# Robot vacuum cleaner for bare floors and low-pile carpet

**Who needs it and why**
- Households in flats who want daily dust and hair picked up without setting up an app.
- We sell it under our own name beside our upright cleaners and have it made under contract.

**Goals**
- 100,000 a year.
- Shelf price 150 dollars, factory cost about 50 dollars.
- The user empties the dust and clears out wound-up hair without tools.
- Our service points change the battery from below with a cross-head screwdriver, without opening the body.

**Targets**
- Height at most 80 mm, to pass under sofas. At most 400 mm across in any direction, with everything that sticks out.
- Mass at most 2.6 kg.
- Rating: 14.4 V, 33 W at full suction. Suction 1,500 Pa. Two hours on the lowest level.
- At least 0.4 litres of dust.
- At least 0.25 m/s.
- Crosses door sills of 18 mm.
- Cleans along skirting boards.
- Feels a hit anywhere on its front half, and tells left from right.
- Stops at a stair edge when driving forward, and when lifted.

**Must fit**
- Our existing dock: 19 V, 0.6 A, two contacts 87 mm apart and 115.5 mm ahead of the body's centre, each needing a bare face of 23 x 18 mm with its corners cut by 3 mm.

**Environment and standards**
- Indoors, 5 to 40 °C, with fine dust, pet hair and loose cords.
- IEC 60335-2-2 for the appliance, IEC 62133-2 for the battery.

**The maker**
- A plastics moulder with its own assembly line.
- No mould may have more than three side slides.
- Assembly is by hand, so every geared drive must be a unit that can be tested on the bench.

---

## What sofas, sills and hair ask

I plan for 2.3 kg, a weight of 22.6 N. Three cases size the machine:

- **Aground on an 18 mm sill.** The belly is 9 mm above the floor. With the belly on the sill, rigid wheels would hang 9 mm clear, so the wheels must drop.
- **A bump at 0.3 m/s.** ½ × 2.3 × 0.3² = 0.10 J, which goes into the front.
- **Hair.** It winds into every turning joint near the floor.

## Where everything sits

| Question | Chosen | Alternative | Why it loses |
|---|---|---|---|
| Finding its way | Random travel with bumper and infrared sensors | Laser turret | About 20 mm on a 70 mm body makes 90 mm, over the limit, and it strains the 50 dollars |
| Wheels | Sprung arms | Rigid axles | They hang free on the sill |
| Roller | Housing fixed to the chassis | Floating head | It needs a flexible joint in the air path and more pieces |
| Bin | Slides in from the rear | Lifts out at the top | Its foam seals would be wiped sideways instead of squeezed |
| Cells | Two long, two high | All four flat | 35 mm is free between blower and caster well; two cells abreast take about 38 mm |

The wheels set the height: a 65 mm tyre, 1.6 mm of gap and a 1.7 mm housing reach 68.3 mm. A 1.5 mm top panel closes the body at 70 mm.

## Wheels that keep the roller on the floor

Each wheel hangs on a trailing arm that is also its gearbox. The pivot is 47.5 mm ahead of the axle, and 32° of swing gives 47.5 × sin 32° = 25 mm of drop. A switch senses the drop, which also reveals lifting.

The roller's height depends on the arms resting on their upper stops, so the spring must stay weaker than the weight. It is stretched from 36 to 84 mm at about 0.2 N/mm, which gives 9.6 N. Through a lever of 27.9 mm that is 9.6 × 27.9 / 47.5 = 5.6 N at the wheel. The arm's own weight adds about 0.4 N, and running torque adds 0.09 / 0.0475 = 1.9 N. The sum is 7.9 N against an estimated 8 N of weight on each wheel. A usual spring tolerance of 10 % eats that margin, so the spring must be made weaker and the wheel load measured.

Three spur stages give 4.6 × 3.82 × 3 = 52.7 to 1. At 88 rpm the robot runs at 0.30 m/s. With all the weight on two tyres and a friction of 0.6, they slip at 11.3 × 0.6 × 0.0325 = 0.22 N m. The 370-size motor gives about 0.02 N m per ampere; at its 0.6 A limit and 90 % a stage, that is about 0.46 N m at the wheel, of which I count on 0.4 N m. The bronze axle bush, 6 x 6 mm, carries about 16 N, or 0.4 MPa.

## Roller and side brushes

The tufts reach 20.2 mm from an axis 19.5 mm high, so they press 0.7 mm on a hard floor. The roller needs 0.045 N m at 1,150 rpm, or 5.4 W. Its 385-size motor, geared 6.8 to 1, is planned to draw 0.7 A at 12 V, or 8.4 W. So 64 % must reach the roller, which asks for better than 90 % a stage and is to be tested; if the gears lose more, the roller must slow down.

The side brushes reach 71 mm from axes at x ±103.5 mm, about 14 mm beyond the body's sides. Each needs 0.03 N m at 130 rpm, 0.4 W, from a motor that takes 1.8 W.

Cost decides their gearbox: it uses the same pinion, first gear and second gear as the wheels, because 370 and 320 motors share one face. One pinion and two gear moulds serve four gearboxes. Felt rings guard the brush shafts and the roller's idle end.

## An air path sealed up to the exhaust

Air passes a 144 mm mouth, a throat of 100 x 14.7 mm and a flap into the bin. It rises through mesh, foam and a pleated filter, then runs forward to a bought 15 W blower rated at 1,500 Pa. An exhaust duct, roofed by the top shell with a narrow gap, keeps most of the spent air off the boards. It ends at five slots of about 375 mm² in all, against 280 mm² at the blower's mouth.

## Bumper, ramp and caster

The bumper travels 3.5 mm. Two springs hold it forward with about 1.8 N, rising to 3.5 N. They absorb only about 9 mJ of a full-speed hit; rubber cushion and stops take the rest. A tongue at the nose lets it swing, so a side hit works that side's switch.

Strips under the bumper form a ramp from 13.3 to 20.2 mm high, which lifts the nose on to a sill. The caster trails 7.5 mm behind its swivel. Its 4 mm stem has a bearing 16 mm long, so that it doesn't cock.

## Pack, dock and wires

Four 18650 cells in series give 14.4 V × 2.6 Ah = 37.4 Wh. The dock's 19 V suits a step-down charger to 16.8 V. The main board lies over the pack, with sockets round its edges. Wheel leads keep slack for the arms, and side leads pass through forks. The left brush motor's leads are crossed, so that the brushes turn opposite ways.

## Materials and processes at 100,000 a year

| Pieces | Material | Process and what it asks |
|---|---|---|
| Chassis, top shell, bumper, strips | PC-ABS | Moulded; drafted walls, sprues drilled out of the two largest |
| Covers, housings, ducts, guard | ABS | Moulded; at most two slides |
| Bin, lid | PC | Moulded; the bin takes all three slides |
| Arm cases and lids | PA6-GF30 | Moulded; stiff pin seats |
| Gears | Acetal and PA6 | Moulded; the two alternate along the train |
| Motor pinions | Brass C360 | Turned and hobbed; pressed on |
| Roller core | ABS | Extruded, sawn, drilled for 117 tufts |
| Tyres, blades | TPE | Moulded, the tyres over their hubs |
| Caster stem | Steel C10C | Headed from wire |
| Seals, filter foam | Foam | Die-cut |

Motors, blower, pack, pleated filter, bushes, pins, switches and screws are bought.

## Building and opening it

Arms, brush drives and the roller unit are built and tested on the bench. They go into the chassis from above, then blower, ducts, front-wall sensors and main board. The top shell is screwed from below; bumper and strips follow. Pack, roller, guard and brushes come last.

The roller's guard opens by two latches. The battery cover has two screws. A wheel change is slower: strips, bumper and top shell must come off first.

## Check against the brief

- **Height, width:** met; 70 mm high (limit 80), body 324 x 321 mm, and at most 365 mm across (limit 400), from a brush tip to the shell diagonally behind it.
- **Mass:** not shown; 2.3 kg is planned against 2.6 kg, and the pieces must be added up.
- **14.4 V, 33 W:** the voltage is met; the power is a budget, to be tested: blower 15.8, roller 8.4, wheels 4.8, brushes 3.6 and electronics 0.5 W, together 33.1 W.
- **Suction:** the blower is rated at 1,500 Pa, with nothing over for leaks; to be tested in the robot, which may need a stronger one.
- **Two hours:** to be tested. A new pack gives 37.4 Wh / 18 W = 2.1 h, but roller, wheels, brushes and electronics alone are budgeted at 17.3 W, so the roller must slow down with the blower. An aged pack will fall short; the buyer must say whether the target covers it, which would take cells of more capacity.
- **Dust:** met as gross volume, about 0.45 litres below the filter tray against 0.4; how full the bin gets before dust blocks the flap is to be tested.
- **Speed:** met, 0.30 m/s against 0.25.
- **18 mm sill:** to be tested. On a square edge a smooth tyre needs a friction of √(32.5² − 14.5²) / 14.5 = 2.0, so the tread blocks must catch on it, or be made deeper. Backward, the driving torque unloads the wheels, so the robot may have to leave a sill forward.
- **Skirting boards:** the brushes reach them; pickup there and on low-pile carpet to be tested.
- **Hits, left and right:** to be tested.
- **Stairs, lifting:** three downward sensors and two drop switches; to be tested. No sensor looks down at the rear, so the robot could back over a stair edge and fall on someone. By a rule that isn't in the model yet, its controller must therefore let it reverse only along the track that it has just driven forward, as counted by the wheels' encoders; lifting or a loss of power clears that track. It backs off the dock the way it drove in. Set there by hand, it only charges: at the start button it sounds, and the user puts it on the floor, where it sets off forward. A wheel that slips counts floor that was never crossed, so the rule must be tested with slipping wheels too, and release waits for that test; if it fails, the rear needs a downward sensor.
- **Dock:** met; 87 mm apart, 115.5 mm ahead, 23 x 18 mm bare.
- **Bin and roller without tools:** met, by a thumb catch and the guard's two latches; clearing the caster by hand is to be tested.
- **Battery from below:** met for the cover and its two screws; reaching the plug's latch, deep in a shaft 12.4 mm wide, is to be tested, and the shaft widened if need be.
- **Hair, dust, cords, 5 to 40 °C:** to be tested.
- **Standards:** to be tested.
- **Slides:** the bin takes the three allowed; those of chassis, top shell and bumper must still be counted.
- **Bench-tested drives:** met; each has its own case and motor.
- **No app:** met; a button starts it.
- **Volume:** the processes suit 100,000 a year; line rate to be tested.
- **Price and factory cost:** not costed, which must be done before release. Random travel, shared gears and a fixed roller housing serve them.

design.py (build123d, millimetres) builds the pieces and their assembly, and ends with product, the parts list, where each made piece names the folder of its shop programs. Its other words: bodies: what moves as one, the first standing still; joins: how the copies of a body hold; joints: a tree, each at 0 in the pose drawn; stops: copies that meet at the end of a range; couples: gears, screws, belts and cables; followers: pushed along until they touch; rolls: how it runs on the floor; springs: their two ends; cables: drawn only; order: each copy with the way it comes from, and how far; show: about six seconds of the product at work; along: threaded on before the wire is fixed; yearly: how many are made in a year; spec: the ratings, loads, sizes and flows of such a product; drives: what moves each axis. Part 1 of 4:

FILE: design.py
"""Robot vacuum cleaner, 324 x 320 x 70. It stands on its wheels; +y is forward and +x its right side."""

import math
from functools import cache

from build123d import *


# Moulding
FLOOR, SKIN, WALL, THIN = 3, 2.5, 2, 1.5  # chassis floor, outer shells, inner walls, small cases
DRAFT = 1  # degrees
DEEP = 0.6  # draft of deep walls and bosses
GAP = 0.25  # round covers, and between mouldings that move
PILOT, CLEAR, BOSS = 2.05, 2.9, 5.4  # for 2.6 thread-forming screws
TALL_BOSS = 5.2  # at the tip; draft thickens it
SMALL_PILOT, SMALL_CLEAR, SMALL_BOSS = 1.75, 2.4, 4.4  # for 2.2 thread-forming screws
PIN, PIN_TIGHT, PIN_SLIP, PIN_FREE = 2, 1.98, 2.05, 2.1  # ISO 2338 pins, their seats in case and lid, and bores that run on them

# Body
BODY_R, HEIGHT, SHOULDER_R = 159, 70, 10.5
BELLY = 9  # ground clearance
SEAM_Z = 20  # where the top shell meets the chassis
REAR_FLAT_R, REAR_RIM_Z = 135, 17.5
SIDE_FLAT_R, SIDE_STEP_Z = 134, 15
NOSE_FLAT_R, NOSE_STEP_Z = 105, 13.3
STEP_R, RING_Z = 144.5, 18  # the ledge under which the bumper's strips slide
STEP_BOSS_AT, STEP_BOSS_D = (94.5, 109), 9  # a round boss in that ledge, ahead of each side brush
FENCE_R, FENCE_TOP = 152.4, 50  # front wall behind the bumper
BREAK_Y, BREAK_SLOPE = -5.6, 0.36  # where the rear shell ends
TOWERS = [(53.5, 93.5), (87, 19.5), (144.5, -9), (107.5, -95)]  # shell screws, right side
TOWER_D, TOWER_TOP = 7.2, 42
PANEL_R, PANEL_T = 134, 1.5
DECK_Z = 66.7  # underside of the top shell's deck over the bin
SPRUE_HOLE, CHASSIS_SPRUE_AT = 8, (12, 73)  # where sprues are drilled out: in the middle of the deck, and in the battery pocket's roof
BROW_R, BROW_Z = 141, 67.5  # step under the bumper's top flange
BUTTON_Y, BUTTON_D, BUTTON_TRAVEL = 90, 24, 0.25
BUTTON_FLANGE, BUTTON_STOP_Z = (66.8, 68.1), 66.1  # it rides on the switch, with 0.4 to spare at each end of the stroke
VENT_Y, VENT_Z, VENT_PITCH, VENTS = (-77, -43), 33, 5.5, 5  # exhaust slots in the left wall

# Bumper
BUMP = 3.5  # travel; at rest its centre lies so far forward
STRIP_R, RAMP_Z, STRIP_TOP = 149, (NOSE_STEP_Z, 20.2), 22.3  # the strips are a ramp that lifts the nose on to a threshold of 20
STRIP_SCREW_R, STRIP_SCREW_ANGLES, STRIP_BOSS_TOP = 156, (10, 37, 57, 82), 29
STRIP_SEAT_Z = STRIP_TOP - WALL  # under the screws' heads
STRIP_LUG_Z = (14.7, 16.2)  # a round lug beside the nose
CUSHION_R, CUSHION_Z, CUSHION_FROM = 161.5, (23.5, 31.5), 7
WINDOW_R, WINDOW_T, WINDOW_Z, WINDOW_FROM = 157.7, 1, (37, 54), 5
BUMP_SPRING_X, BUMP_SPRING_Z, BUMP_SPRING_Y, BUMP_SPRING_L = 22, 33, 151.2, 7
HOOK_Y, GUIDE_Z = 11, (22.6, 24.6)  # the bumper's forward stops, and the ledges on which its ends slide
HOOK_X, STOP_X, STOP_TOP, BUMP_STOP_ANGLE = 153.6, 155.6, 27.5, 54
NOSE_Y, NOSE_W, ROCK = (150, 155.8), 2, 0.45  # a tongue in a slot at the nose, about which the bumper swings so many degrees when it is hit on one side

# Sensors
CLIFFS = [(90, 145.5), (24, 147), (156, 147)]  # angle, radius
POD_L, POD_W, POD_H, POD_Z = 26.2, 8.8, 8, 13.5
PANE_T, PANE_RIB = 0.8, 1  # the pod's two windows, and its opaque wall between them
PANE = ((POD_L - PANE_RIB) / 2 - 0.2, POD_W - 0.2)
POD_SLITS = (2.6, 5.4)  # inward of emitter and receiver, so that their beams cross on the floor and miss each other over a drop
EYE_L, EYE_W, EYE_T = 26, 8.6, 1  # sensor boards
OBSTACLE_ANGLES, RECEIVER_ANGLES, BUMP_ANGLES = (12, 50, 74, 106, 130), (90, 168), (36, 144)
EYE_ANGLES = OBSTACLE_ANGLES + RECEIVER_ANGLES
SWITCH_PEG, SWITCH_PILOT = (1.9, 4), 1.25  # for the microswitches: a peg's diameter and height, and the hole of a 1.6 screw
HOLDER_Z, HOLDER_FLOOR, HOLDER_BOARD_R, HOLDER_PEG_R = 40, 1.2, 143.5, 147.4
HOLDER_FACE_R, SWITCH_HOLDER_R = 153.2, 144.5

# Underside fittings
PAD_X, PAD_Y, PAD_T, PAD_SEAT_Z = 43.5, 115.5, 0.4, 13.3
PAD_WINDOW, PAD_PLATE, PAD_FRAME = (23, 18, 3), (25, 20, 3.5), (31, 26, 5)  # length, width, corner
PAD_TAB_W, PAD_TAB_H, PAD_EYE_D, PAD_EYE_Z = 4, 9, 1.5, 7
SWITCH_AT, SWITCH_Z, SWITCH_RIM, SWITCH_CUT = (109.5, -50), 14.5, (23.4, 17.6), (19.2, 13)
SCOOP_AT, SCOOP_R = (116.5, -55.5), 12
SOUNDER_AT, SOUNDER_Z = (134, -64), 21
SOUND_HOLES = [(136, -76), (134.3, -71.8), (137.5, -71.8), (133, -68.2), (136.3, -68.2), (139, -69.3), (140, -66.3), (137.7, -65.3), (132, -64.2),
               (135, -64.2), (141.4, -63.7), (139, -62.6), (130, -61.8), (133, -61.8), (142.7, -61), (136.7, -59.8), (140.7, -58.6), (144.6, -56.7)]
BAY_X, BAY_Y = 69, (61, 87.8)  # battery cover
POCKET_Y, POCKET_WALL, BAY_TOP = (62.5, 84.3), 1.7, 52  # the room for the pack
PLUG_BAY, PLUG_BAY_TOP = (-34.5, -22.1, 98.1), 44.5  # a shaft beside it that leads the pack's plug to its socket: its two sides and its front
TONGUE_X, TONGUE_L, TONGUE_T = (31, 46), 2.5, 1.7  # the cover's rear edge hooks over the floor
BAY_TAB, BAY_ARC_R, BAY_LEDGE, BAY_SCREW = (48, 99.8), 28, 11.3, (40, 94.5)
PACK_L, PACK_W, PACK_H, PACK_Z = 136, 20, 38, 12.4  # four 18650 cells with their tabs, protection board and sleeve
CASTER_Y, CASTER_WELL_R, CASTER_ROOF, CASTER_BOSS_TOP = 116, 23.3, 27, 43  # the stem's bearing is four diameters long
CUP_R, CASTER_R, CASTER_W, CASTER_TRAIL, STEM_D = 21.5, 10.5, 20, 7.5, 4

# Gear trains: module, pinion's teeth, wheel's teeth, profile shift. Teeth and pins run in PAO grease with PTFE, 0.5 g a gearbox
TRAIN = [(0.5, 10, 46, 0.4), (0.6, 11, 42, 0.35), (0.8, 11, 33, 0.35)]  # wheels and side brushes, 52.7 : 1
ROLLER_TRAIN = [(0.6, 17, 17, 0), (0.6, 17, 40, 0), (0.7, 11, 32, 0.35)]  # with an idler, 6.8 : 1
BACKLASH = 0.08  # off each tooth, in modules
AXES = [sum(m * (a + b) / 2 for m, a, b, _ in TRAIN[:k]) for k in range(4)]  # from the motor
ROLLER_AXES = [sum(m * (a + b) / 2 for m, a, b, _ in ROLLER_TRAIN[:k]) for k in range(4)]
REACH, ROLLER_REACH = AXES[3], ROLLER_AXES[3]
LAYERS = [(3, 5.6), (6, 9), (9.6, 13.6)]  # of the three wheels, from the motor's face
CASE_R, CASE_END_R, CASE_H = 13.5, 15.5, 14
CASE_SCREWS = [(x, s * y) for x, y in ((21, 13), (38.3, 13.6)) for s in (1, -1)]  # their bosses stand 0.6 off the gears' tips
OUT_D = 6  # output shafts
ROLLER_LAYERS, ROLLER_CASE_H = [(8.4, 12.4), (4, 8)], 13
ROLLER_CASE_SCREWS = [(x, s * y) for x, y in ((14, 12), (36, 13.4)) for s in (1, -1)]
MOTOR_D, MOTOR_L, BRUSH_MOTOR_L, MOTOR_HOLES = 24.4, 30.8, 22, 8.5  # sizes 370 and 320
MOTOR_SHAFT, MOTOR_SHAFT_L, MOTOR_BOSS, MOTOR_THREAD = 2, 8, 6.4, 3  # the standard face of these cans: shaft 2, two M3 at 17
MOTOR_KNURL = 2.02  # over the straight knurl on the shaft's end
IDLER_BUSH = (PIN, 4, 4)  # oil-filled bronze, since the idler runs as fast as the motor

# Wheels
TYRE_R, TYRE_W, TYRE_BORE_R, TREADS = 32.5, 15, 28, 25
AXLE_Y, AXLE_Z = -1, TYRE_R
PIVOT_Y, ARM_X, DROP = AXLE_Y + REACH, 112.5, 32
TYRE_AT = -8.7  # its middle, from the arm's inner face
BARREL_R, BARREL_L, TRUNNION_D = 13.9, 22.5, 6
WELL_X, WELL_Y = (93.5, 115, 132), (-37.5, -21, 39)
ARM_RIDGE, TYRE_GAP = CASE_END_R + 0.8, 1.6
WELL_FRONT, SADDLE_X, ROOF_Z = 61, 129, AXLE_Z + ARM_RIDGE
HOUSING_SCREWS, HOUSING_LUGS = [(86.4, 8.8), (122.2, -28.2), (139, 14)], [(92, 8.8), (116.6, -22.6), (133.5, 14)]
COVER_X, COVER_Y, COVER_TOP = 69.8, (24.7, 68.6), 16.5
COVER_SCREWS = [(87, 30), (136, 33), (89.5, 64.5), (119, 61)]
HORN_L, HORN_R, HORN_LEAN = 29, 3.2, 16
HORN_EYE_D, SPRING_POST_T = 2.4, 2.7  # the seats of the spring's hooks
SPRING_X, SPRING_POST_Y, DROP_SWITCH_AT = 126.7, -28, (122, 30.6)
FORK_AT, LOOM_FORK_AT = (62, 34, 38), (77.3, 73.5, 58.5)  # they hold the wheel's leads and the sensors'

# Side brushes
BRUSH_AT, BRUSH_R, BRUSH_HUB_R, BRUSH_ROOT_R, BRUSH_Z = (103.5, 86), 71, 12, 21, 7
DISH_R, DISH_Z, COLLAR_R = 31, 12, 16.6
BRUSH_CASE_Z, BRUSH_LINE = 38, 180 - 3 * 360 / TRAIN[2][2]  # top of the gearbox; way from the brush to its motor
BRUSH_EARS = [(-17, 0), (38, 19.6), (66.5, 0)]
SQUARE = 4.2  # driving squares of brushes and roller
SOCKET = SQUARE + 0.08  # they slide into their sockets

# Main roller
ROLLER_AT, ROLLER_R, CORE_R, CORE_L, FLANGE_R, FLANGE_T = (1, -34, 19.5), 20.2, 8.5, 134, 14, 4  # the tufts press 0.7 on a hard floor
BLADE_R = ROLLER_AT[2]  # the blades wipe it
TUFT_D, TUFT_PITCH, TUFTS, SECTION_PITCH, ROLLER_TURN = 1.9, 3.2, 13, 45.5, 37
ROWS, TUFT_HOLE, TUFT_DEPTH = 3, 1.6, 3
CHAMBER_R, CHAMBER_X, ROLLER_CASE_X, ROLLER_LINE = 21, (-81.5, 73), 75, 45
THROAT_X, THROAT_Z, BULKHEAD_Y, BULKHEAD_X = (-49, 51), (21.3, 36), -65.4, 88
ROLLER_SCREWS = [(-62, -6), (27, -6), (-88, -50), (85, -58)]
GUARD_X, GUARD_Y, GUARD_Z, GUARD_HOOK_X = (-84, 79.5), (-67, -9.9), 4, 45
GUARD_TONGUE = (10, 2.2)  # width and length
MOUTH_X, MOUTH_Y, RIB_X = (-71, 73), (-50.6, -14), 23.5
LIP_SCREW_Y, LIP_SCREW_PITCH, LIP_Z = -59.5, 44, 6.8
LIP_BEAD = (-56, -54.4, 0.8)  # its two sides and its height
LATCH_X, LATCH_W, LATCH_Y = 47, 22, -61.4
LATCH_Z, LATCH_SPRING_W, LATCH_BARB_W, LATCH_FOOT_Y = 9.8, 14, 8, -57.6
BULGE_R = 16

# Air path
FAN_AT, FAN_R, FAN_Z, FAN_INLET_R = (-8, 24), 31.5, (18, 44), 14
FAN_EAR_R, FAN_EAR_ANGLES, FAN_POST_TOP = 37.5, (25, 140, 335), 22
GROMMET, FAN_SPIGOT_TOP = (TALL_BOSS, 7, 9.2), 26.1  # its bore, groove and outside; the screw seats on the spigot, and squeezes it by 0.4
PORT_X, PORT_Z = 42, (50, 59)
DUCT_Z, DUCT_LUG_Z, DUCT_SCREWS = (47, 62.5), 52, [(38, -34), (-44, -34)]
THROAT_GASKET_T, PORT_GASKET_T, GASKET_RIM, NARROW_RIM = 3.2, 2.8, 3.5, 2.6
NOZZLE_AT, NOZZLE = (FAN_AT[0] - 42, FAN_AT[1] - 21.25, 33.5), (16.5, 17)  # the blower's mouth: its middle and its bore
EXHAUST_X, EXHAUST_Y = (-81.5, NOZZLE_AT[0] - 2), (-63.2, -40)  # the exhaust duct's leg over the roller, and its leg behind the left wheel
EXHAUST_FLOORS, EXHAUST_STEPS, EXHAUST_TOP = (23.3, 42.8, 26), (-9.5, -102), 65.8  # at the blower, over the roller, at the vents; y and x where they change
EXHAUST_SCREWS, SILENCER_X, SILENCER_T = [(-69, 4), (-132, -54)], -113, 8

# Bin
BIN_X, BIN_Y, BIN_TAPER, BIN_R, BIN_FLAT_R = 89.7, -67.8, 0.09, 154.5, 133
BIN_WALL, BIN_STEP, BIN_STEP_Z, BIN_TOP, LID_TOP = 2, 6, 24, 64.3, 66
WING = 47.5  # half the angle of the rear cover
LID_HINGE, LID_HALF, EAR_X = (-69.3, 64), 93.9, (94.2, 96.4)
KEYHOLE_D = PIN + 0.2  # the pivots of lid and flap click into keyholes
LID_R, LID_LUG_X, LID_LUG_Z, NAIL_NOTCH = BIN_R - 1.4, (36, 44), 65.2, (-112, -92, 61)  # the lid clicks under two lugs
TRAY_X, TRAY_Y, TRAY_Z = 75, (-127, -77), 46.5
TRAY_TOP, SPOUT_STEP_Y, LID_GASKET_T = BIN_TOP - 1, -71.6, 1.5
TRAY_LUG_X, TRAY_LUG_Y = (18, 26), -68.7  # two lugs click under the edge of the bin's outlet, and keep the tray in when the bin is tipped
FLAP_AT, FLAP_X = (-70.7, 39), 52
CATCH_Y, CATCH_TRAVEL, CATCH_SEAT_Z, CATCH_ARM_Z, CATCH_TOP = -147, 2.7, 34.5, 50, 63.8
THUMB_W, THUMB_PLATE = 21, (26, 46.5)  # the ledge of the catch, and the width and lower edge of the plate under it
TAIL_AT, TAIL_R, TAIL_W, TAIL_BRACKET_Y = (-132, 8), 4.5, 10.5, -154  # roller under the bin

# Main board
BOARD_Z, BOARD_T, BOARD_X, BOARD_Y, BOARD_TONGUE = 54.8, 1.6, 62, (44, 89), (46, 108)
BOARD_SCREWS = [(s * x, y) for x, y in ((50, 56), (15, 92)) for s in (1, -1)]
BOARD_PEGS, PEG_D = [(-48, 81), (48, 81)], 2  # they locate the board
PACK_SOCKET_AT = (-28.3, 94.2)  # under the board
PACK_POLES, PACK_PIN, PACK_CONTACT = [(x, 0) for x in (-3, 0, 3)], 0.64, 1.6  # Micro-Fit 3.0
PLUGS = {  # mouths of its sockets, and the way that they face; each lead has a plug of its own
    **{name: (x, BOARD_Y[0], 270) for name, x in (("left wheel", -52), ("blower", -37), ("sounder", 14.5), ("switch", 25), ("roller", 36), ("right wheel", 52))},
    **{f"{side} {name}": (s * BOARD_X, y, 90 - 90 * s) for s, side in ((1, "right"), (-1, "left"))
       for name, y in (("drop", 55.5), ("side eye", 62.5), ("cliff", 70.5), ("bump", 77.5), ("corner eye", 84.5))},
    **{name: (x, BOARD_TONGUE[1], 90) for name, x in (("left brush", -40.5), ("left nose eye", -31), ("hall", -22), ("pads", -13), ("receiver", -3), ("front cliff", 8),
                                                      ("right nose eye", 31), ("right brush", 40.5))},
}
EYE_PADS_X = 9.5  # where the leads are soldered to a sensor board

ALONG_X = Plane.YZ  # sketches in y and z
ALONG_Y = Plane.XZ  # sketches in x and z; its heights count toward -y


# Sketches


def outline(*corners):
    """A polygon through corners (x, y) or (x, y, radius)."""
    with BuildSketch() as s:
        Polygon(*[c[:2] for c in corners], align=None)
        for c in corners:
            if len(c) > 2 and c[2]:
                fillet(s.vertices().sort_by_distance(c[:2])[0], c[2])
    return s.sketch


def rect(x0, x1, y0, y1, r=0):
    return outline((x0, y0, r), (x1, y0, r), (x1, y1, r), (x0, y1, r))


def oblong(length, width, r=0, at=(0, 0)):
    return rect(at[0] - length / 2, at[0] + length / 2, at[1] - width / 2, at[1] + width / 2, r)


def octagon(length, width, corner, more=0):
    with BuildSketch() as s:
        Rectangle(length + 2 * more, width + 2 * more)
        chamfer(s.vertices(), corner + 0.6 * more)
    return s.sketch


def discs(points, d):
    with BuildSketch() as s:
        with Locations(*[tuple(p) for p in points]):
            Circle(d / 2)
    return s.sketch


def disc(d, at=(0, 0)):
    return discs([at], d)


def link(*circles):
    """The outline round a row of circles (x, y, radius)."""
    with BuildSketch() as s:
        for x, y, r in circles:
            with Locations((x, y)):
                Circle(r)
        for (x0, y0, r0), (x1, y1, r1) in zip(circles, circles[1:]):
            way = math.degrees(math.atan2(y1 - y0, x1 - x0))
            off = math.degrees(math.acos((r0 - r1) / math.hypot(x1 - x0, y1 - y0)))
            add(outline(polar(r0, way - off, (x0, y0)), polar(r1, way - off, (x1, y1)), polar(r1, way + off, (x1, y1)), polar(r0, way + off, (x0, y0))))
    return s.sketch


def grown(sketch, by):
    with BuildSketch() as s:
        add(sketch)
        offset(amount=by, kind=Kind.INTERSECTION)
    return s.sketch


def both(sketch):
    """The sketch and its mirror image on the left side."""
    with BuildSketch() as s:
        add(sketch)
        mirror(about=Plane.YZ)
    return s.sketch


def pairs(points):
    return [(s * x, y) for s in (1, -1) for x, y in points]


def polar(r, angle, about=(0, 0)):
    return about[0] + r * math.cos(math.radians(angle)), about[1] + r * math.sin(math.radians(angle))


def facing(angle):
    """Turns what is drawn at the nose round to that angle from +x."""
    return Rot(0, 0, angle - 90)


@cache
def teeth(module, count, shift):
    """A 20 degree involute spur gear with a tooth on +x."""
    pressure, pitch = math.radians(20), module * count / 2
    base, tip, root = pitch * math.cos(pressure), pitch + module * (1 + shift), pitch - module * (1.25 - shift)
    foot = max(base, root)

    def flank(r, middle, side):
        roll = math.acos(min(base / r, 1))
        half = (math.pi / 2 + 2 * shift * math.tan(pressure) - BACKLASH) / count + math.tan(pressure) - pressure - math.tan(roll) + roll
        return polar(r, middle + side * math.degrees(half))

    edges, step, waist = [], 360 / count, (foot + tip) / 2
    for middle in (k * step for k in range(count)):
        edges += [Edge.make_three_point_arc(*(flank(r, middle, side) for r in (foot, waist, tip))) for side in (-1, 1)]
        edges.append(Edge.make_line(flank(tip, middle, -1), flank(tip, middle, 1)))
        gap = [flank(foot, middle, 1), flank(root, middle, 1), flank(root, middle + step, -1), flank(foot, middle + step, -1)]
        edges += [Edge.make_line(a, b) for a, b in zip(gap, gap[1:]) if math.dist(a, b) > 1e-6]
    with BuildSketch() as s:
        add(Face(Wire(edges)))
    return s.sketch


def pinion_teeth(stage):
    return teeth(stage[0], stage[1], stage[3])


def wheel_teeth(stage):
    """Turned so that a gap faces the pinion at -x."""
    return Rot(0, 0, 0 if stage[2] % 2 else 180 / stage[2]) * teeth(stage[0], stage[2], -stage[3])


# Features


def prism(sketch, z0, z1, taper=DRAFT, on=Plane.XY):
    """The sketch at height z0, extruded to z1; it narrows by the taper on the way."""
    way, solids = on.z_dir * math.copysign(1, z1 - z0), []
    neutral = Plane(on.offset(z0).origin, z_dir=way)
    for face in sketch.faces():
        with BuildPart() as p:
            extrude(on.offset(z0) * face, amount=abs(z1 - z0), dir=way)
            if taper:
                draft([f for f in p.faces() if abs(f.normal_at().dot(way)) < 0.5], neutral, taper)
        solids += p.solids()
    return Part(solids)


def pad(sketch, z0, z1, taper=DRAFT, on=Plane.XY):
    add(prism(sketch, z0, z1, taper, on))


def pocket(sketch, z0, z1, taper=DRAFT, on=Plane.XY):
    cut(prism(sketch, z0, z1, taper, on))


def cut(solid):
    add(solid, mode=Mode.SUBTRACT)


def keep(solid):
    add(solid, mode=Mode.INTERSECT)


def bosses(points, d, tip, root, on=Plane.XY):
    pad(discs(points, d), tip, root, -DEEP, on)


def holes(points, d, z0, z1, on=Plane.XY):
    pocket(discs(points, d), z0, z1, 0, on)


def cored(points, d, mouth, floor):
    """Deep holes, with draft."""
    pocket(discs(points, d), mouth, floor, DEEP)


def spun(profile, start=0, end=360):
    """A profile in radius and height, revolved about z."""
    with BuildPart() as p:
        revolve(Rot(0, 0, start) * (Plane.XZ * profile), Axis.Z, end - start)
    return p.part


def mirrored(part, about=Plane.YZ):
    with BuildPart() as p:
        add(part)
        mirror(about=about, mode=Mode.REPLACE)
    return p.part


def lead_in(d, z, way, size=0.4):
    """A lead-in chamfer for the mouth, at z, of a bore that goes in along way."""
    return spun(outline((0, z - way), (d / 2 + size, z - way), (d / 2 + size, z), (d / 2 - 0.2, z + (size + 0.2) * way), (0, z + (size + 0.2) * way)))


def cups(points, post, z, way):
    """Funnels that find the tips of posts, so that a unit lies true before it is screwed down."""
    r = post / 2 + 0.1
    with Locations(*[tuple(p) for p in points]):
        add(spun(outline((r, z - way), (r + 1.2, z - way), (r + 1.2, z + 1.5 * way), (r + 0.6, z + 1.5 * way), (r, z + 0.6 * way))))


# Outlines and forms that several pieces share


def rear_zone(shift=0):
    """All that lies behind the line where the rear shell ends."""
    edge = [(x, BREAK_Y + shift + BREAK_SLOPE * (BODY_R - x)) for x in (200, 130)]
    return outline(*edge, *[(-x, y) for x, y in edge[::-1]], (-200, -200), (200, -200))


@cache
def underside(t=0):
    """The body above its underside, less a skin of thickness t."""
    top, low = HEIGHT - 4, BELLY + t

    def waste(flat_r, step_z):
        slope = (step_z - BELLY) / (STEP_R - flat_r)
        start = flat_r - t * slope / 2
        return outline((start - 1 / slope, low - 1), (STEP_R - t - 0.1, low + (STEP_R - t - start) * slope), (STEP_R - t, RING_Z + t),
                       (FENCE_R - t - 1.3 + t / 3, RING_Z + t), (FENCE_R - t, RING_Z + 1.4 + 2 * t / 3), (FENCE_R - t, top + 1), (BODY_R + 9, top + 1), (BODY_R + 9, low - 1))

    def dish(r, z):
        slope = 0.7
        return spun(outline((0, 0), (r + 0.4 * t + low / slope, 0), (r + 0.4 * t - (z - BELLY) / slope, z + t, 5 + t), (0, z + t)))

    corner = math.degrees(math.atan2(BRUSH_AT[1], BRUSH_AT[0]))
    with BuildPart() as front:
        add(spun(waste(SIDE_FLAT_R, SIDE_STEP_Z), -10, corner))
        add(spun(waste(NOSE_FLAT_R, NOSE_STEP_Z), corner, 180 - corner))
        add(spun(waste(SIDE_FLAT_R, SIDE_STEP_Z), 180 - corner, 190))
        pocket(rear_zone(-t), SEAM_Z, -1, DEEP)
        pocket(rear_zone(-t), SEAM_Z, top + 2, 0)
    with BuildPart() as form:
        add(spun(outline((0, low), (REAR_FLAT_R - 0.2 * t, low), (BODY_R - t, REAR_RIM_Z + 0.7 * t), (BODY_R - t, top), (0, top))))
        cut(front.part)
        with Locations(*pairs([BRUSH_AT])):
            cut(dish(DISH_R, DISH_Z))
        with Locations(SCOOP_AT):
            cut(dish(SCOOP_R, BELLY + 2))
    return form.part


def shell_profile(t, inner_r, z0):
    """The rim of the top shell and of the bumper, less a skin of thickness t."""
    return outline((inner_r, z0), (BODY_R - t, z0), (BODY_R - t - 0.55, HEIGHT - t, SHOULDER_R - t), (inner_r, HEIGHT - t))


@cache
def top_form(t=0):
    """The body under its top, less a skin of thickness t."""
    with BuildPart() as front:
        add(spun(outline((BROW_R - t - 0.1, HEIGHT + 1), (BROW_R - t, BROW_Z - t), (FENCE_R - t - 0.3, BROW_Z - t, 6 - t), (FENCE_R - t + 0.3, BELLY),
                         (BODY_R + 9, BELLY), (BODY_R + 9, HEIGHT + 1)), -10, 190))
        pocket(rear_zone(-t), BELLY - 1, HEIGHT + 2, DEEP)
    with BuildPart() as form:
        add(spun(shell_profile(t, 0, SEAM_Z - t)))
        cut(front.part)
    return form.part


def bin_plan(more=0, front=BIN_Y):
    corners = [(BIN_X + more + BIN_TAPER * (BIN_Y - y), y) for y in (front, -170)]
    return outline(*corners, *[(-x, y) for x, y in corners[::-1]])


@cache
def bin_form(t=0):
    """The outside of the bin, less a skin of thickness t."""
    low = BELLY + t
    with BuildPart() as steps:
        pad(bin_plan(20, 0), 0, BIN_STEP_Z + t, 0)
        pocket(bin_plan(-t, 5), -1, BIN_STEP_Z + t + 1, -DEEP)
    with BuildPart() as form:
        add(spun(outline((0, low), (BIN_FLAT_R - 0.2 * t, low), (BIN_R - t, REAR_RIM_Z - 1 + 0.7 * t, 3 - t), (BIN_R - t + 0.55, HEIGHT), (0, HEIGHT))))
        keep(prism(bin_plan(BIN_STEP - t, BIN_Y - t), BELLY - 1, HEIGHT + 1, -DEEP))
        cut(steps.part)
    return form.part


def wheel_opening():
    (x0, x1, x2), (y0, y1, y2) = WELL_X, WELL_Y
    return outline((x0, y0, 5), (x1, y0, 4), (x1, y1, 4), (x2, y1, 3), (x2, y2 - 4), (x2 - 2.5, y2), (x0, y2, 3.5))


def well_plan():
    """The room inside the right wheel well."""
    (x0, x1, x2), (y0, y1, y2) = WELL_X, WELL_Y
    return outline((x0, y0, 5), (x1, y0, 4), (x1, y1, 4), (x2, y1, 3), (x2, y2 - 2), (SADDLE_X, y2 + 1), (SADDLE_X, WELL_FRONT, 1), (x0, WELL_FRONT, 2))


def cliff_plan(more=0):
    return [facing(angle) * oblong(POD_L + 2 * more, POD_W + 2 * more, 1 + more, (0, r)) for angle, r in CLIFFS]


def wheel_cover_plan(more=0):
    y0, y1 = COVER_Y[0] - more, COVER_Y[1] + more
    plate = outline((COVER_X - more, y0, 11 + more), (BODY_R, y0), (BODY_R, y1 - 23), (114.5, y1), (COVER_X - more, y1, 11 + more))
    angle, r = CLIFFS[1]
    return (plate & disc(2 * (STEP_R + 0.2 + more))) - facing(angle) * rect(-15 + more, 30, r - POD_W / 2 - 1.7 + more, BODY_R + 9)


def battery_cover_plan(more=0):
    x, (y0, y1), (tab_x, tab_y) = BAY_X + more, BAY_Y, BAY_TAB
    right = [(x, y0 - more, 3 + more), (x, y1 + more, 3 + more), (tab_x + more, y1 + more, 5 - more), (tab_x + more, tab_y + more, 4 + more)]
    return outline(*right, *[(-a, b, r) for a, b, r in right[::-1]]) - disc(2 * (BAY_ARC_R - more), (0, CASTER_Y))


def pocket_plan(more=0):
    return rect(-BAY_X - more, BAY_X + more, POCKET_Y[0] - more, POCKET_Y[1] + more, 1.5 + more)


def plug_bay_plan(more=0):
    x0, x1, y1 = PLUG_BAY
    return rect(x0 - more, x1 + more, POCKET_Y[1] - 3 - more, y1 + more, 1.5 + more)


def tongue_plan(y0, y1, more=0):
    return both(rect(TONGUE_X[0] - more, TONGUE_X[1] + more, y0, y1))


def seat_recesses(more=0):
    """Room in the front wall for the rearmost screw seats of the bumper's strips."""
    return both(facing(STRIP_SCREW_ANGLES[0] + 0.7) * rect(-8.5 - more, 8.5 + more, FENCE_R - 0.9 - more, BODY_R))


def at_pads(sketch):
    return both(Pos(PAD_X, PAD_Y) * sketch)


def brush_frame(side):
    """The side brush gearbox: x from the motor to the brush, z down from the motor's face."""
    (x, y), (dx, dy) = polar(REACH, BRUSH_LINE, BRUSH_AT), polar(-1, BRUSH_LINE)
    return Plane((side * x, y, BRUSH_CASE_Z), x_dir=(side * dx, dy, 0), z_dir=(0, 0, -1)).location


def arm_frame(side):
    """The gear arm: x from the pivot to the axle, z outward from the motor's face."""
    return Plane((side * ARM_X, PIVOT_Y, AXLE_Z), x_dir=(0, -1, 0), z_dir=(side, 0, 0)).location


def place_of(frame, *point):
    return tuple((frame * Pos(*point)).position)


BIG_MOTOR_AT = polar(ROLLER_REACH, ROLLER_LINE, ROLLER_AT[1:])
ROLLER_DRIVE = Plane((ROLLER_CASE_X, *BIG_MOTOR_AT), x_dir=(0, *polar(-1, ROLLER_LINE)), z_dir=(1, 0, 0)).location
BRUSH_SCREWS = [place_of(brush_frame(1), x, y, 0)[:2] for x, y in BRUSH_EARS]
FAN_SCREWS = [polar(FAN_EAR_R, angle, FAN_AT) for angle in FAN_EAR_ANGLES]
LIP_SCREWS = [(ROLLER_AT[0] + (k - 1.5) * LIP_SCREW_PITCH, LIP_SCREW_Y) for k in range(4)]
STRIP_SCREWS = [polar(STRIP_SCREW_R, angle) for angle in STRIP_SCREW_ANGLES]
HORN_AT = polar(HORN_L, 90 - HORN_LEAN, (PIVOT_Y, AXLE_Z))
WHEEL_SPRING_L = HORN_AT[0] - HORN_R - 1 - SPRING_POST_Y  # the coil, between post and horn
HOOK_SEATS_Y = (SPRING_POST_Y - SPRING_POST_T, HORN_AT[0] - HORN_EYE_D / 2)  # its hooks reach on, round the post and into the horn's eye
SWITCH_HOOK = (DROP_SWITCH_AT[0] - 2.5, DROP_SWITCH_AT[1] - 1.55)  # behind the drop switch, between two terminals
PACK_Y = sum(POCKET_Y) / 2
LUG_Z = ROLLER_AT[2] - 1  # underside of the roller housing's flange


# Shells and covers


def chassis_fittings():
    """Walls, posts and seats that stand on the chassis floor."""
    floor = BELLY - 1
    with BuildPart() as p:
        # wheel wells, behind the wheel covers
        pad(both(grown(well_plan(), WALL) & rect(0, BODY_R, -BODY_R, COVER_Y[0] - GAP - 0.5)), floor, AXLE_Z, DEEP)
        bosses(pairs(HOUSING_SCREWS), TALL_BOSS, AXLE_Z, floor)
        for screw, lug in zip(HOUSING_SCREWS, HOUSING_LUGS):
            pad(both(link((*screw, 0.85), (*lug, 0.9))), floor, AXLE_Z - 1, DEEP)
        pad(both(oblong(4, 6.4, at=(WELL_X[0] - 2.6, TOWERS[1][1]))), floor, AXLE_Z, DEEP)
        anchors = [(82, 22.5), (138, 22.5), (89.5, 70.5), (122.5, 67.5)]
        for screw, anchor in zip(COVER_SCREWS, anchors):
            pad(both(link((*screw, 3), (*anchor, 2.2))), COVER_TOP + WALL, floor, -DEEP)
        bosses(pairs(COVER_SCREWS), BOSS, COVER_TOP + 7.5, COVER_TOP + 1)
        # rails on which the bin slides
        pad(bin_plan(GAP + WALL + 0.3, BIN_Y + 0.5) - bin_plan(GAP - 1, 0), floor, BIN_STEP_Z - 0.1, DEEP)
        # towers for the shell screws
        pad(discs(pairs(TOWERS), TOWER_D + 2.8), floor, TOWER_TOP, DEEP)
        # battery pocket, with the ledge for its cover
        pad(battery_cover_plan(1.8), floor, BAY_LEDGE + WALL, 0)
        pad(pocket_plan(POCKET_WALL), BAY_LEDGE, BAY_TOP, DEEP)
        pad(plug_bay_plan(THIN), BAY_LEDGE, PLUG_BAY_TOP, DEEP)
        bosses(BOARD_PEGS, 4.4, BOARD_Z, BAY_TOP - 1)
        pad(discs(BOARD_PEGS, PEG_D), BOARD_Z, BOARD_Z + BOARD_T + 1.4, 4)
        pad(discs(pairs([BAY_SCREW]), 10.6), BAY_LEDGE, BAY_LEDGE + 3.5, 0)
        bosses(pairs([BAY_SCREW]), BOSS, BAY_LEDGE + 10, BAY_LEDGE)
        bosses([(0, PACK_Y)], 5, BOARD_Z, BAY_TOP - 1)  # props the board behind the button
        # caster well and the stem's bearing
        pad(disc(2 * (CASTER_WELL_R + WALL), (0, CASTER_Y)), floor, CASTER_ROOF + WALL)
        bosses([(0, CASTER_Y)], STEM_D + 4, CASTER_BOSS_TOP, CASTER_ROOF)
        gussets = oblong(2 * CASTER_WELL_R + 1, 1.6) + oblong(1.6, 2 * CASTER_WELL_R + 1)
        pad(Pos(0, CASTER_Y) * Rot(0, 0, 45) * gussets, CASTER_ROOF + 1, CASTER_BOSS_TOP - 1)
        # seats of the charging pads, the main switch and the sounder
        pad(at_pads(octagon(*PAD_FRAME, WALL)), floor, PAD_SEAT_Z + WALL)
        pad(oblong(SWITCH_RIM[0] + 5.6, SWITCH_RIM[1] + 5.6, 4, SWITCH_AT), floor, SWITCH_Z + 1.8)
        pad(disc(15.2, SOUNDER_AT) - disc(10.4, SOUNDER_AT), floor, SOUNDER_Z)
        # posts for the drives, the blower and the board
        bosses(pairs(BRUSH_SCREWS), TALL_BOSS, BRUSH_CASE_Z - THIN, floor)
        bosses(ROLLER_SCREWS, BOSS, LUG_Z, floor)
        bosses(FAN_SCREWS, GROMMET[0] + 2.4, FAN_POST_TOP, floor)
        pad(discs(FAN_SCREWS, GROMMET[0]), FAN_POST_TOP, FAN_SPIGOT_TOP, DEEP)
        pad(both(oblong(6, 2.2, at=FORK_AT[:2])), floor, FORK_AT[2] + 4, DEEP)
        pocket(both(oblong(2, 4, at=FORK_AT[:2])), FORK_AT[2] + 4, FORK_AT[2] - 4, DEEP)
        pad(both(oblong(2.6, 8.4, at=LOOM_FORK_AT[:2])), floor, LOOM_FORK_AT[2] + 5.5, DEEP)
        pocket(both(oblong(4, 2.4, at=LOOM_FORK_AT[:2])), LOOM_FORK_AT[2] + 5.5, LOOM_FORK_AT[2] - 4, DEEP)
        bosses(BOARD_SCREWS, SMALL_BOSS, BOARD_Z, floor)
        for (x, y), wall in zip(BOARD_SCREWS[::2], POCKET_Y):  # webs from the board's posts to the battery pocket and the caster well
            pad(both(rect(x - 1.2, x + 1.2, *sorted((y, wall)))), BAY_TOP - 0.5, BAY_LEDGE, -DEEP)
        pad(both(link((*BOARD_SCREWS[2], 1.7), (*polar(CASTER_WELL_R, -58, (0, CASTER_Y)), 1.8))), CASTER_ROOF + WALL, floor, -DEEP)
        for at, z in zip(EXHAUST_SCREWS, EXHAUST_FLOORS[::2]):
            bosses([at], BOSS, z, floor)
        # ribs across the middle of the floor
        grid = [rect(x - 0.8, x + 0.8, -3, BOARD_SCREWS[0][1]) for x in (BOARD_SCREWS[0][0], FAN_SCREWS[0][0], FAN_AT[0], FAN_SCREWS[1][0], BOARD_SCREWS[1][0])]
        grid += [rect(-67, 67, y - 0.8, y + 0.8) for y in (FAN_SCREWS[2][1], FAN_AT[1] + 4, BOARD_SCREWS[0][1])]
        pad(Sketch() + grid, floor, FAN_Z[0] - 1, DEEP)
        keep(underside(WALL / 2))
    return p.part

@cache
def make_chassis():
    x, y, z = ROLLER_AT
    with BuildPart() as rims:
        add(spun(outline((FENCE_R - WALL, SEAM_Z), (FENCE_R, SEAM_Z), (FENCE_R - 0.3, FENCE_TOP), (FENCE_R - WALL + 0.3, FENCE_TOP)), -5, 185))
        pocket(rear_zone(0.2), SEAM_Z - 1, FENCE_TOP + 1, -DEEP)
        for start, end in ((183.5, 268 - WING), (272 + WING, 328.5), (341, 356.5)):  # lip that centres the top shell
            add(spun(outline((BODY_R - 4.2, SEAM_Z - 2.5), (BODY_R - 1.5, SEAM_Z - 1.5), (BODY_R - 1.5, SEAM_Z), (BODY_R - 2.7, SEAM_Z), (BODY_R - 2.8, SEAM_Z + 2.5),
                             (BODY_R - 4.1, SEAM_Z + 2.5)), start, end))
        for angle, r in CLIFFS[1:]:  # the wall steps out round the side cliff sensors
            pad(facing(angle) * rect(-15.3, 15.3, 149.9, 153.4), SEAM_Z - 0.5, FENCE_TOP, DEEP)
        # stops, guides and spring seats of the bumper
        pad(both(rect(FENCE_R - 1.5, STOP_X, HOOK_Y - 8, HOOK_Y + 2)), *GUIDE_Z, 0)
        pad(both(rect(FENCE_R - 1.5, STOP_X, HOOK_Y, HOOK_Y + 2)), GUIDE_Z[1], STOP_TOP, 0)
        pad(rect(-NOSE_W / 2 - 2.2, NOSE_W / 2 + 2.2, FENCE_R - 1, NOSE_Y[1]), GUIDE_Z[0], HOLDER_Z - 0.5, DEEP)
        seat = both(Pos(BUMP_SPRING_X, BUMP_SPRING_Y) * outline((-5.4, -1.6), (5.4, -1.6), (5.4, 2.2), (3.9, 2.2), (3.9, 0), (-3.9, 0), (-3.9, 2.2), (-5.4, 2.2)))
        pad(seat, BUMP_SPRING_Z, HOLDER_Z - 0.5, DEEP)
        pad(seat, BUMP_SPRING_Z, GUIDE_Z[0], -DEEP)
    with BuildPart() as chassis:
        add(underside())
        keep(prism(oblong(400, 400), 0, SEAM_Z, 0))
        cut(underside(FLOOR))
        add([chassis_fittings(), *rims.solids()])
        # collars of the side brushes, sleeves of the cliff sensors, bulge under the roller's gearbox
        pad(discs(pairs([BRUSH_AT]), 2 * COLLAR_R), SEAM_Z, DISH_Z - 0.5)
        pad(discs(pairs([STEP_BOSS_AT]), STEP_BOSS_D), RING_Z + 1, NOSE_STEP_Z)
        for sleeve in cliff_plan(1.3):
            pad(sleeve, SEAM_Z, NOSE_STEP_Z)
            pad(sleeve, SEAM_Z, POD_Z + POD_H)
        pad(disc(2 * BULGE_R, (y, z)) & rect(y - 20, y + 20, 0, BELLY + 1), GUARD_X[1] - 1, WELL_X[0] + 0.5, 0, ALONG_X)
        pocket(disc(2 * BULGE_R - 3.6, (y, z)), GUARD_X[1] - 2, WELL_X[0] - WALL, 0, ALONG_X)
        pocket(rect(GUARD_X[1] - 2, WELL_X[0] - WALL - 0.5, y, y + 18), BELLY + FLOOR + 0.5, BELLY + WALL, 0)
        # openings for wheels, bin, roller and covers
        pocket(both(well_plan() & rect(0, BODY_R, -BODY_R, COVER_Y[0] + 1)), 0, AXLE_Z + 1, -DEEP)
        pocket(both(wheel_cover_plan(GAP)), 0, COVER_TOP, 0)
        pocket(bin_plan(GAP, BIN_Y + 0.6), 0, BIN_STEP_Z + 1, -DEEP)
        cut(spun(rect(BODY_R - FLOOR - 0.4, BODY_R + 1, 0, SEAM_Z + 5), 270 - WING - 0.2, 270 + WING + 0.2))
        pocket(both(outline((90, -116), (100, -123.5), (90, -135))), 0, BIN_STEP_Z + 1, 0)
        pocket(outline((GUARD_X[0] - GAP, BIN_Y - 1), (GUARD_X[1] + GAP, BIN_Y - 1), (GUARD_X[1] + GAP, GUARD_Y[1] + GAP, 3.5), (GUARD_X[0] - GAP, GUARD_Y[1] + GAP, 3.5)), 0, BELLY + FLOOR + 1, 0)
        # battery pocket
        pocket(battery_cover_plan(GAP), 0, BAY_LEDGE, 0)
        pocket(pocket_plan(), BAY_LEDGE - 1, PACK_Z + PACK_H, DEEP)
        pocket(plug_bay_plan(), BAY_LEDGE - 1, PLUG_BAY_TOP, DEEP)
        pocket(tongue_plan(BAY_Y[0] - GAP, POCKET_Y[0] + 1, 0.5), BAY_LEDGE - 1, BELLY + FLOOR + 3, 0)
        pocket(tongue_plan(BAY_Y[0] - TONGUE_L - 0.7, POCKET_Y[0], 0.5), BELLY + FLOOR, BELLY + FLOOR + 3, 0)
        holes(pairs([BAY_SCREW]), 8, 0, BAY_LEDGE + THIN)
        holes([CHASSIS_SPRUE_AT], SPRUE_HOLE, PACK_Z, BAY_TOP + 1)
        # caster, pads, brushes, cliff sensors
        pocket(disc(2 * CASTER_WELL_R, (0, CASTER_Y)), BELLY - 1, CASTER_ROOF)
        cored([(0, CASTER_Y)], STEM_D + 0.45, CASTER_BOSS_TOP, CASTER_ROOF - 1)
        cut(Pos(0, CASTER_Y) * lead_in(STEM_D + 0.2, CASTER_ROOF, 1))
        pocket(at_pads(octagon(*PAD_FRAME, GAP)), BELLY - 1, PAD_SEAT_Z)
        pad(at_pads(both(oblong(1.4, 14, at=(5, 0)))), PAD_SEAT_Z + 1, BELLY + 1 + PAD_T, 0)  # ribs behind the pads
        pocket(at_pads(oblong(3, PAD_TAB_W + 2, at=(-PAD_PLATE[0] / 2, 0))), BELLY, PAD_SEAT_Z + 3, 0)
        pocket(discs(pairs([BRUSH_AT]), 2 * (COLLAR_R - WALL)), BELLY, RING_Z)
        holes(pairs([BRUSH_AT]), OUT_D + 1, BELLY, SEAM_Z + 1)
        for bore, window in zip(cliff_plan(0.2), cliff_plan(-0.9)):  # pod and board are screwed together on the ledge between them
            pocket(bore, POD_Z - 1, SEAM_Z, DEEP)
            pocket(window, SEAM_Z - 1, POD_Z + POD_H, 0)
            pocket(bore, POD_Z + POD_H, FENCE_TOP + 1, -DEEP)
        for angle in EYE_ANGLES + BUMP_ANGLES:
            pocket(facing(angle) * rect(-11, 11, STEP_R, BODY_R), HOLDER_Z, FENCE_TOP + 1, -DRAFT)
        pocket(rect(-NOSE_W / 2 - 0.15, NOSE_W / 2 + 0.15, STEP_R, BODY_R), STRIP_BOSS_TOP, HOLDER_Z + 1, -DEEP)
        pocket(seat_recesses(), RING_Z - 1, GUIDE_Z[0], DEEP)
        pocket(discs(pairs([STEP_BOSS_AT]), STEP_BOSS_D - 2 * WALL), SEAM_Z + 2, NOSE_STEP_Z + WALL)
        # main switch and sounder
        pocket(oblong(SWITCH_RIM[0] + 2, SWITCH_RIM[1] + 2, 2.5, SWITCH_AT), BELLY - 1, SWITCH_Z)
        pocket(oblong(*SWITCH_CUT, at=SWITCH_AT), BELLY, SWITCH_Z + 3, 0)
        holes(SOUND_HOLES, 1.6, BELLY, SOUNDER_Z + 2)
        # screw holes
        pocket(discs(pairs(TOWERS), TOWER_D), BELLY - 1, TOWER_TOP - WALL, DEEP)
        holes(pairs(TOWERS), CLEAR, BELLY, TOWER_TOP + 1)
        cored(pairs(COVER_SCREWS), PILOT, COVER_TOP - 0.5, COVER_TOP + 8)
        cored(pairs([BAY_SCREW]), PILOT, BAY_LEDGE + 1, BAY_LEDGE + 9)
        cored(pairs(HOUSING_SCREWS), PILOT, AXLE_Z, AXLE_Z - 12)
        cored(pairs(BRUSH_SCREWS), PILOT, BRUSH_CASE_Z - 1, BRUSH_CASE_Z - 13)
        cored(ROLLER_SCREWS, PILOT, LUG_Z, BELLY + WALL)
        cored(FAN_SCREWS, PILOT, FAN_SPIGOT_TOP, BELLY + FLOOR + 2)
        cored(BOARD_SCREWS, SMALL_PILOT, BOARD_Z, BOARD_Z - 9)
        for at, z in zip(EXHAUST_SCREWS, EXHAUST_FLOORS[::2]):
            cored([at], PILOT, z, z - 8)
    return chassis.part


def vent_slots():
    with BuildSketch() as slots:
        with Locations(*[(sum(VENT_Y) / 2, VENT_Z + k * VENT_PITCH) for k in range(VENTS)]):
            RectangleRounded(VENT_Y[1] - VENT_Y[0], 2.8, 1)
    return prism(slots.sketch, -BODY_R, -130, DRAFT, ALONG_X)


@cache
def make_top_shell():
    with BuildPart() as fittings:
        deck = disc(2 * (PANEL_R + GAP + WALL))
        pad(deck, DECK_Z, HEIGHT, 0)
        pad(deck & rect(-BODY_R, BODY_R, BULKHEAD_Y + 3, BODY_R), HEIGHT - PANEL_T - SKIN, DECK_Z, 0)
        bosses(pairs(TOWERS), TALL_BOSS, TOWER_TOP, HEIGHT)
        pad(bin_plan(BIN_STEP + 3.1, BULKHEAD_Y) - bin_plan(BIN_STEP + 0.9, 0), HEIGHT, BIN_STEP_Z + 6, DEEP)  # walls of the bin bay
        for angle in EYE_ANGLES:  # ribs that keep the sensor boards down
            pad(facing(angle) * rect(-0.6, 0.6, HOLDER_BOARD_R - 1, FENCE_R), FENCE_TOP, HEIGHT, -DEEP)
        pad(rect(-10, 10, CATCH_Y - 8, CATCH_Y - 2.85), LID_TOP + 0.4, HEIGHT, 0)  # keeper of the bin's catch
        pad(disc(BUTTON_D + 7, (0, BUTTON_Y)), BUTTON_STOP_Z - THIN, HEIGHT, 0)
        keep(top_form(WALL / 2))
    with BuildPart() as shell:
        add(top_form())
        pocket(oblong(400, 400) - rear_zone(1), 0, FENCE_TOP, 0)
        cut(spun(rect(STEP_R, FENCE_R + 0.5, 0, FENCE_TOP), -3, 183) - prism(rear_zone(0.1), BELLY - 1, HEIGHT, DEEP))
        cut(top_form(SKIN))
        add(fittings.part)
        pocket(disc(2 * (PANEL_R + GAP)), HEIGHT + 1, HEIGHT - PANEL_T, 0)
        cut(spun(rect(150, BODY_R + 1, 0, LID_TOP + 0.5), 270 - WING - 0.2, 270 + WING + 0.2))  # mouth of the bin bay
        pocket(both(rect(WELL_X[0] - SKIN, WELL_X[1] + 1, AXLE_Y - 14, AXLE_Y + 14, 2)), DECK_Z - 1, HEIGHT, 0)  # room for the wheel housings
        holes([(0, BUTTON_Y)], BUTTON_D + 3.5, HEIGHT, BUTTON_STOP_Z)
        holes([(0, BUTTON_Y)], BUTTON_D - 4, HEIGHT, DECK_Z - 3)
        cored(pairs(TOWERS), PILOT, TOWER_TOP, TOWER_TOP + 12)
        holes([(0, 0)], SPRUE_HOLE, HEIGHT, DECK_Z - 3)
        cut(vent_slots())
    return shell.part


@cache
def make_top_panel():
    with BuildPart() as panel:
        pad(disc(2 * PANEL_R), 0, PANEL_T, 0)
        holes([(0, BUTTON_Y)], BUTTON_D + 2 * GAP, -1, PANEL_T + 1)
    return panel.part


@cache
def make_button():
    """It is also the light guide of the lamps."""
    r, (low, high), stem = BUTTON_D / 2, BUTTON_FLANGE, BOARD_Z + BOARD_T + TACT_SWITCH_H
    with BuildPart() as button:
        add(spun(outline((0, HEIGHT - 0.1), (r, HEIGHT - 0.1, 0.5), (r, high), (r + 1.5, high), (r + 1.5, low), (r - 2, low),
                         (r - 2.1, high), (1.7, high), (1.5, stem), (0, stem))))
    return button.part


def window_recess():
    z0, z1 = WINDOW_Z
    return spun(outline((WINDOW_R, z0 - 0.1), (BODY_R + 1, z0 - 0.8), (BODY_R + 1, z1 + 0.8), (WINDOW_R, z1 + 0.1)), WINDOW_FROM - 0.1, 180.1 - WINDOW_FROM)


def bumper_room(t):
    top = HEIGHT - 0.8 * t
    return outline((0, 0), (BODY_R - t + 0.2, 0), (BODY_R - t - 0.55, top - 0.7, SHOULDER_R - t - 0.6), (BROW_R - 1, top + 0.3), (0, top + 0.3))


def bumper_eyes():
    """Openings before the sensors, behind the window."""
    z = (HOLDER_Z + 0.5, FENCE_TOP + 1)
    front = prism(rect(-56, 56, *z, 2) + both(rect(88, 112, *z, 2)), -BODY_R - 1, -80, DEEP, ALONG_Y)
    return front + prism(both(rect(150, BODY_R + 1, *z)), -60, -22, DEEP, ALONG_Y)


BUMPER_END = 7.3  # gap between the rear shell and the bumper pushed home


@cache
def make_bumper():
    with BuildPart() as fittings:
        bosses(pairs(STRIP_SCREWS), SMALL_BOSS, STRIP_TOP, STRIP_BOSS_TOP)
        pad(both(rect(HOOK_X, BODY_R, HOOK_Y - BUMP - 2, HOOK_Y - BUMP)), GUIDE_Z[1] + GAP, STRIP_BOSS_TOP, 0)
        pad(both(facing(BUMP_STOP_ANGLE) * rect(-0.8, 0.8, FENCE_R + 0.02, BODY_R)), STRIP_BOSS_TOP, STRIP_TOP + GAP, 0)  # rear stops
        pad(rect(-NOSE_W / 2, NOSE_W / 2, STRIP_BOSS_TOP + 0.5, HOLDER_Z - 4), -BODY_R + 1.5, -NOSE_Y[0], DEEP, ALONG_Y)
        seat = BUMP_SPRING_Y + BUMP_SPRING_L - BUMP
        pad(both(rect(BUMP_SPRING_X - 6, BUMP_SPRING_X + 4, seat, BODY_R)), STRIP_BOSS_TOP + 0.5, BUMP_SPRING_Z + 4.5, 0)
        pad(discs(pairs([(BUMP_SPRING_X, BUMP_SPRING_Z)]), 4.76), -seat - 1, 2 - seat, 0, ALONG_Y)  # the springs are pushed on and grip
        pad(discs(pairs([(BUMP_SPRING_X, BUMP_SPRING_Z)]), 4.76), 2 - seat, 2.8 - seat, 25, ALONG_Y)
        tips = [polar(8 * s, BUMP_ANGLES[0] + 90, polar(HOLDER_PEG_R + 6.1, BUMP_ANGLES[0])) for s in (1, -1)]  # fins that work the switches
        pad(both(outline(*tips, (tips[1][0] + 0.5, tips[1][1] + 9), (tips[0][0] - 0.5, tips[0][1] + 9))), HOLDER_Z + 3, HOLDER_Z + 5.2, 0)
        keep(spun(rect(0, BODY_R - 1.4, 0, HEIGHT)))
    with BuildPart() as bumper:
        add(spun(shell_profile(0, BROW_R + 1, STRIP_TOP), 0, 180))
        cut(spun(bumper_room(SKIN)))
        pocket(rear_zone(BUMPER_END), BELLY, HEIGHT + 1, -DEEP)
        pocket(disc(2 * (BODY_R - THIN)) & rect(-BODY_R, BODY_R, -5, HOOK_Y + 5), STRIP_TOP - 1, STRIP_BOSS_TOP, DEEP)  # room to swing past the stops
        add(fittings.part)
        cut(window_recess())
        cut(bumper_eyes())
        cored(pairs(STRIP_SCREWS), SMALL_PILOT, STRIP_TOP, STRIP_BOSS_TOP - 1.2)
    return bumper.part


@cache
def make_window():
    with BuildPart() as window:
        add(spun(rect(WINDOW_R, WINDOW_R + WINDOW_T, *WINDOW_Z), WINDOW_FROM, 180 - WINDOW_FROM))
    return window.part


@cache
def make_cushion():
    z0, z1 = CUSHION_Z
    lean = 0.55 / (HEIGHT - STRIP_TOP)
    with BuildPart() as cushion:
        add(spun(outline((BODY_R - lean * (z0 - STRIP_TOP), z0), (CUSHION_R - 0.2, z0 + 0.5, 1.5), (CUSHION_R, (z0 + z1) / 2), (CUSHION_R - 0.2, z1 - 0.5, 1.5),
                         (BODY_R - lean * (z1 - STRIP_TOP), z1)), CUSHION_FROM, 180 - CUSHION_FROM))
    return cushion.part


@cache
def make_right_strip():
    angle, r = CLIFFS[1]
    with BuildPart() as strip:
        ramp, tongue = [(STRIP_R, RAMP_Z[0]), (BODY_R, RAMP_Z[1]), (BODY_R, STRIP_TOP)], RING_Z - 0.3
        add(spun(outline(*ramp, (BODY_R - 2.3, STRIP_TOP), (FENCE_R + 0.4, tongue), (STRIP_R + 1.5, tongue), (STRIP_R, tongue - 1.5)), 0, 89.96))
        for at in STRIP_SCREW_ANGLES:  # long seats carry a side push past the counterbores
            seat = facing(at) * rect(-6, 6, STRIP_SCREW_R - 3.1, BODY_R + 2, 2.5)
            add(prism(seat, STRIP_TOP, tongue - 0.5, -DEEP) & spun(outline(*ramp, (STRIP_R, STRIP_TOP)), 0, 90))
        r0, r1 = BODY_R - SKIN - 1.5, BODY_R - SKIN - GAP  # a lip inside the bumper's wall stiffens the strip where it passes the cliff sensor
        add(spun(outline((r0 - 0.1, STRIP_SEAT_Z), (r1 + 0.1, STRIP_SEAT_Z), (r1, STRIP_TOP + 4), (r0, STRIP_TOP + 4)), STRIP_SCREW_ANGLES[0] + 1.3, STRIP_SCREW_ANGLES[1] - 1.3))
        pad(disc(11, polar(STRIP_R + 3, STRIP_SCREW_ANGLES[-1])) & disc(2 * STRIP_R + 1), *STRIP_LUG_Z, 0)
        clear = rect(-17, 17, 140, 156, 2) + facing(angle) * rect(-18.6, 20, 140, r + 8, 2) + disc(39, (BRUSH_AT[0], BRUSH_AT[1] + BUMP / 2)) + disc(14, (94, 111.5))
        pocket(rear_zone(BUMPER_END) + Pos(0, -BUMP) * clear, BELLY, STRIP_TOP + 1, 0)
        holes(STRIP_SCREWS, SMALL_CLEAR, BELLY, STRIP_TOP + 1)
        pocket(discs(STRIP_SCREWS, 4.4), STRIP_SEAT_Z, BELLY, -DRAFT)
    return strip.part


def make_left_strip():
    return mirrored(make_right_strip())


@cache
def make_battery_cover():
    with BuildPart() as cover:
        pad(battery_cover_plan(), BELLY - 1, BAY_LEDGE, 0)
        keep(underside())
        pad(discs(pairs([BAY_SCREW]), 7.6), BAY_LEDGE - 0.5, BAY_LEDGE + THIN, 0)
        seat = BELLY + FLOOR + 0.05
        pad(tongue_plan(BAY_Y[0], BAY_Y[0] + THIN), BAY_LEDGE, seat + TONGUE_T, 0)
        pad(tongue_plan(BAY_Y[0] - TONGUE_L, BAY_Y[0]), seat, seat + TONGUE_T, 0)
        holes(pairs([BAY_SCREW]), 5.4, BELLY - 1, BAY_LEDGE + 0.2)
        holes(pairs([BAY_SCREW]), CLEAR, BELLY, BAY_LEDGE + 2)
    return cover.part


@cache
def make_right_wheel_cover():
    """It carries the lower halves of the arm's two pivot bearings."""
    pivot, floor = (PIVOT_Y, AXLE_Z), BELLY - 1
    with BuildPart() as fittings:
        walls = grown(well_plan(), WALL) - well_plan()
        pad(walls & rect(0, WELL_X[1] - 1, COVER_Y[0] + 0.5, BODY_R), floor, AXLE_Z, DEEP)
        pad(rect(SADDLE_X, SADDLE_X + SKIN, WELL_Y[2] + 1.5, PIVOT_Y + 5.5), floor, AXLE_Z, DEEP)
        pocket(disc(2 * BARREL_R + 0.1, pivot), WELL_X[0] - 3, WELL_X[0] + 3, 0, ALONG_X)
        pocket(disc(TRUNNION_D + 0.3, pivot), SADDLE_X - 1, SADDLE_X + 3, 0, ALONG_X)
        pad(rect(ARM_X - BARREL_L - 2.1, ARM_X - BARREL_L - 0.1, PIVOT_Y - 9, PIVOT_Y + 9), floor, AXLE_Z - 8, DEEP)  # end stop of the barrel
        pocket(disc(MOTOR_D + 0.8, pivot), ARM_X - BARREL_L - 3, ARM_X - BARREL_L, 0, ALONG_X)
        pad(discs(COVER_SCREWS, 8.4), floor, COVER_TOP)
        pad(rect(COVER_SCREWS[0][0], WELL_X[0] - 1, COVER_SCREWS[0][1] - 3.5, COVER_SCREWS[0][1] + 3.5), floor, COVER_TOP - GAP)
        ribs = rect(WELL_X[0] - 1, SADDLE_X + 1, PIVOT_Y - 1, PIVOT_Y + 1) + rect(COVER_SCREWS[3][0] - 1, COVER_SCREWS[3][0] + 1, WELL_Y[2], COVER_SCREWS[3][1])
        pad(ribs, floor, COVER_TOP - GAP)  # they carry the arm's lower stop
        keep(underside(WALL / 2))
    with BuildPart() as cover:
        pad(wheel_cover_plan(), floor, COVER_TOP - GAP, 0)
        keep(underside())
        cut(underside(SKIN))
        add(fittings.part)
        keep(prism(wheel_cover_plan(), 0, AXLE_Z + 1, 0))
        pocket(wheel_opening(), 0, COVER_TOP + 1, 0)
        pocket(Pos(*pivot) * Rot(0, 0, 180 + DROP) * case_plan(), ARM_X - 0.5, SADDLE_X - 0.5, 0, ALONG_X)  # the arm's lower stop
        pocket(discs(COVER_SCREWS, 5.6), floor, COVER_TOP - THIN)
        holes(COVER_SCREWS, CLEAR, floor, COVER_TOP + 1)
    return cover.part


def make_left_wheel_cover():
    return mirrored(make_right_wheel_cover())


@cache
def make_pad_frame():
    with BuildPart() as frame:
        pad(octagon(*PAD_FRAME), PAD_SEAT_Z - BELLY, 0)
        pocket(octagon(*PAD_PLATE, 0.15), 1, PAD_SEAT_Z, -DRAFT)
        pocket(octagon(*PAD_WINDOW), -1, 2, 0)
    return frame.part
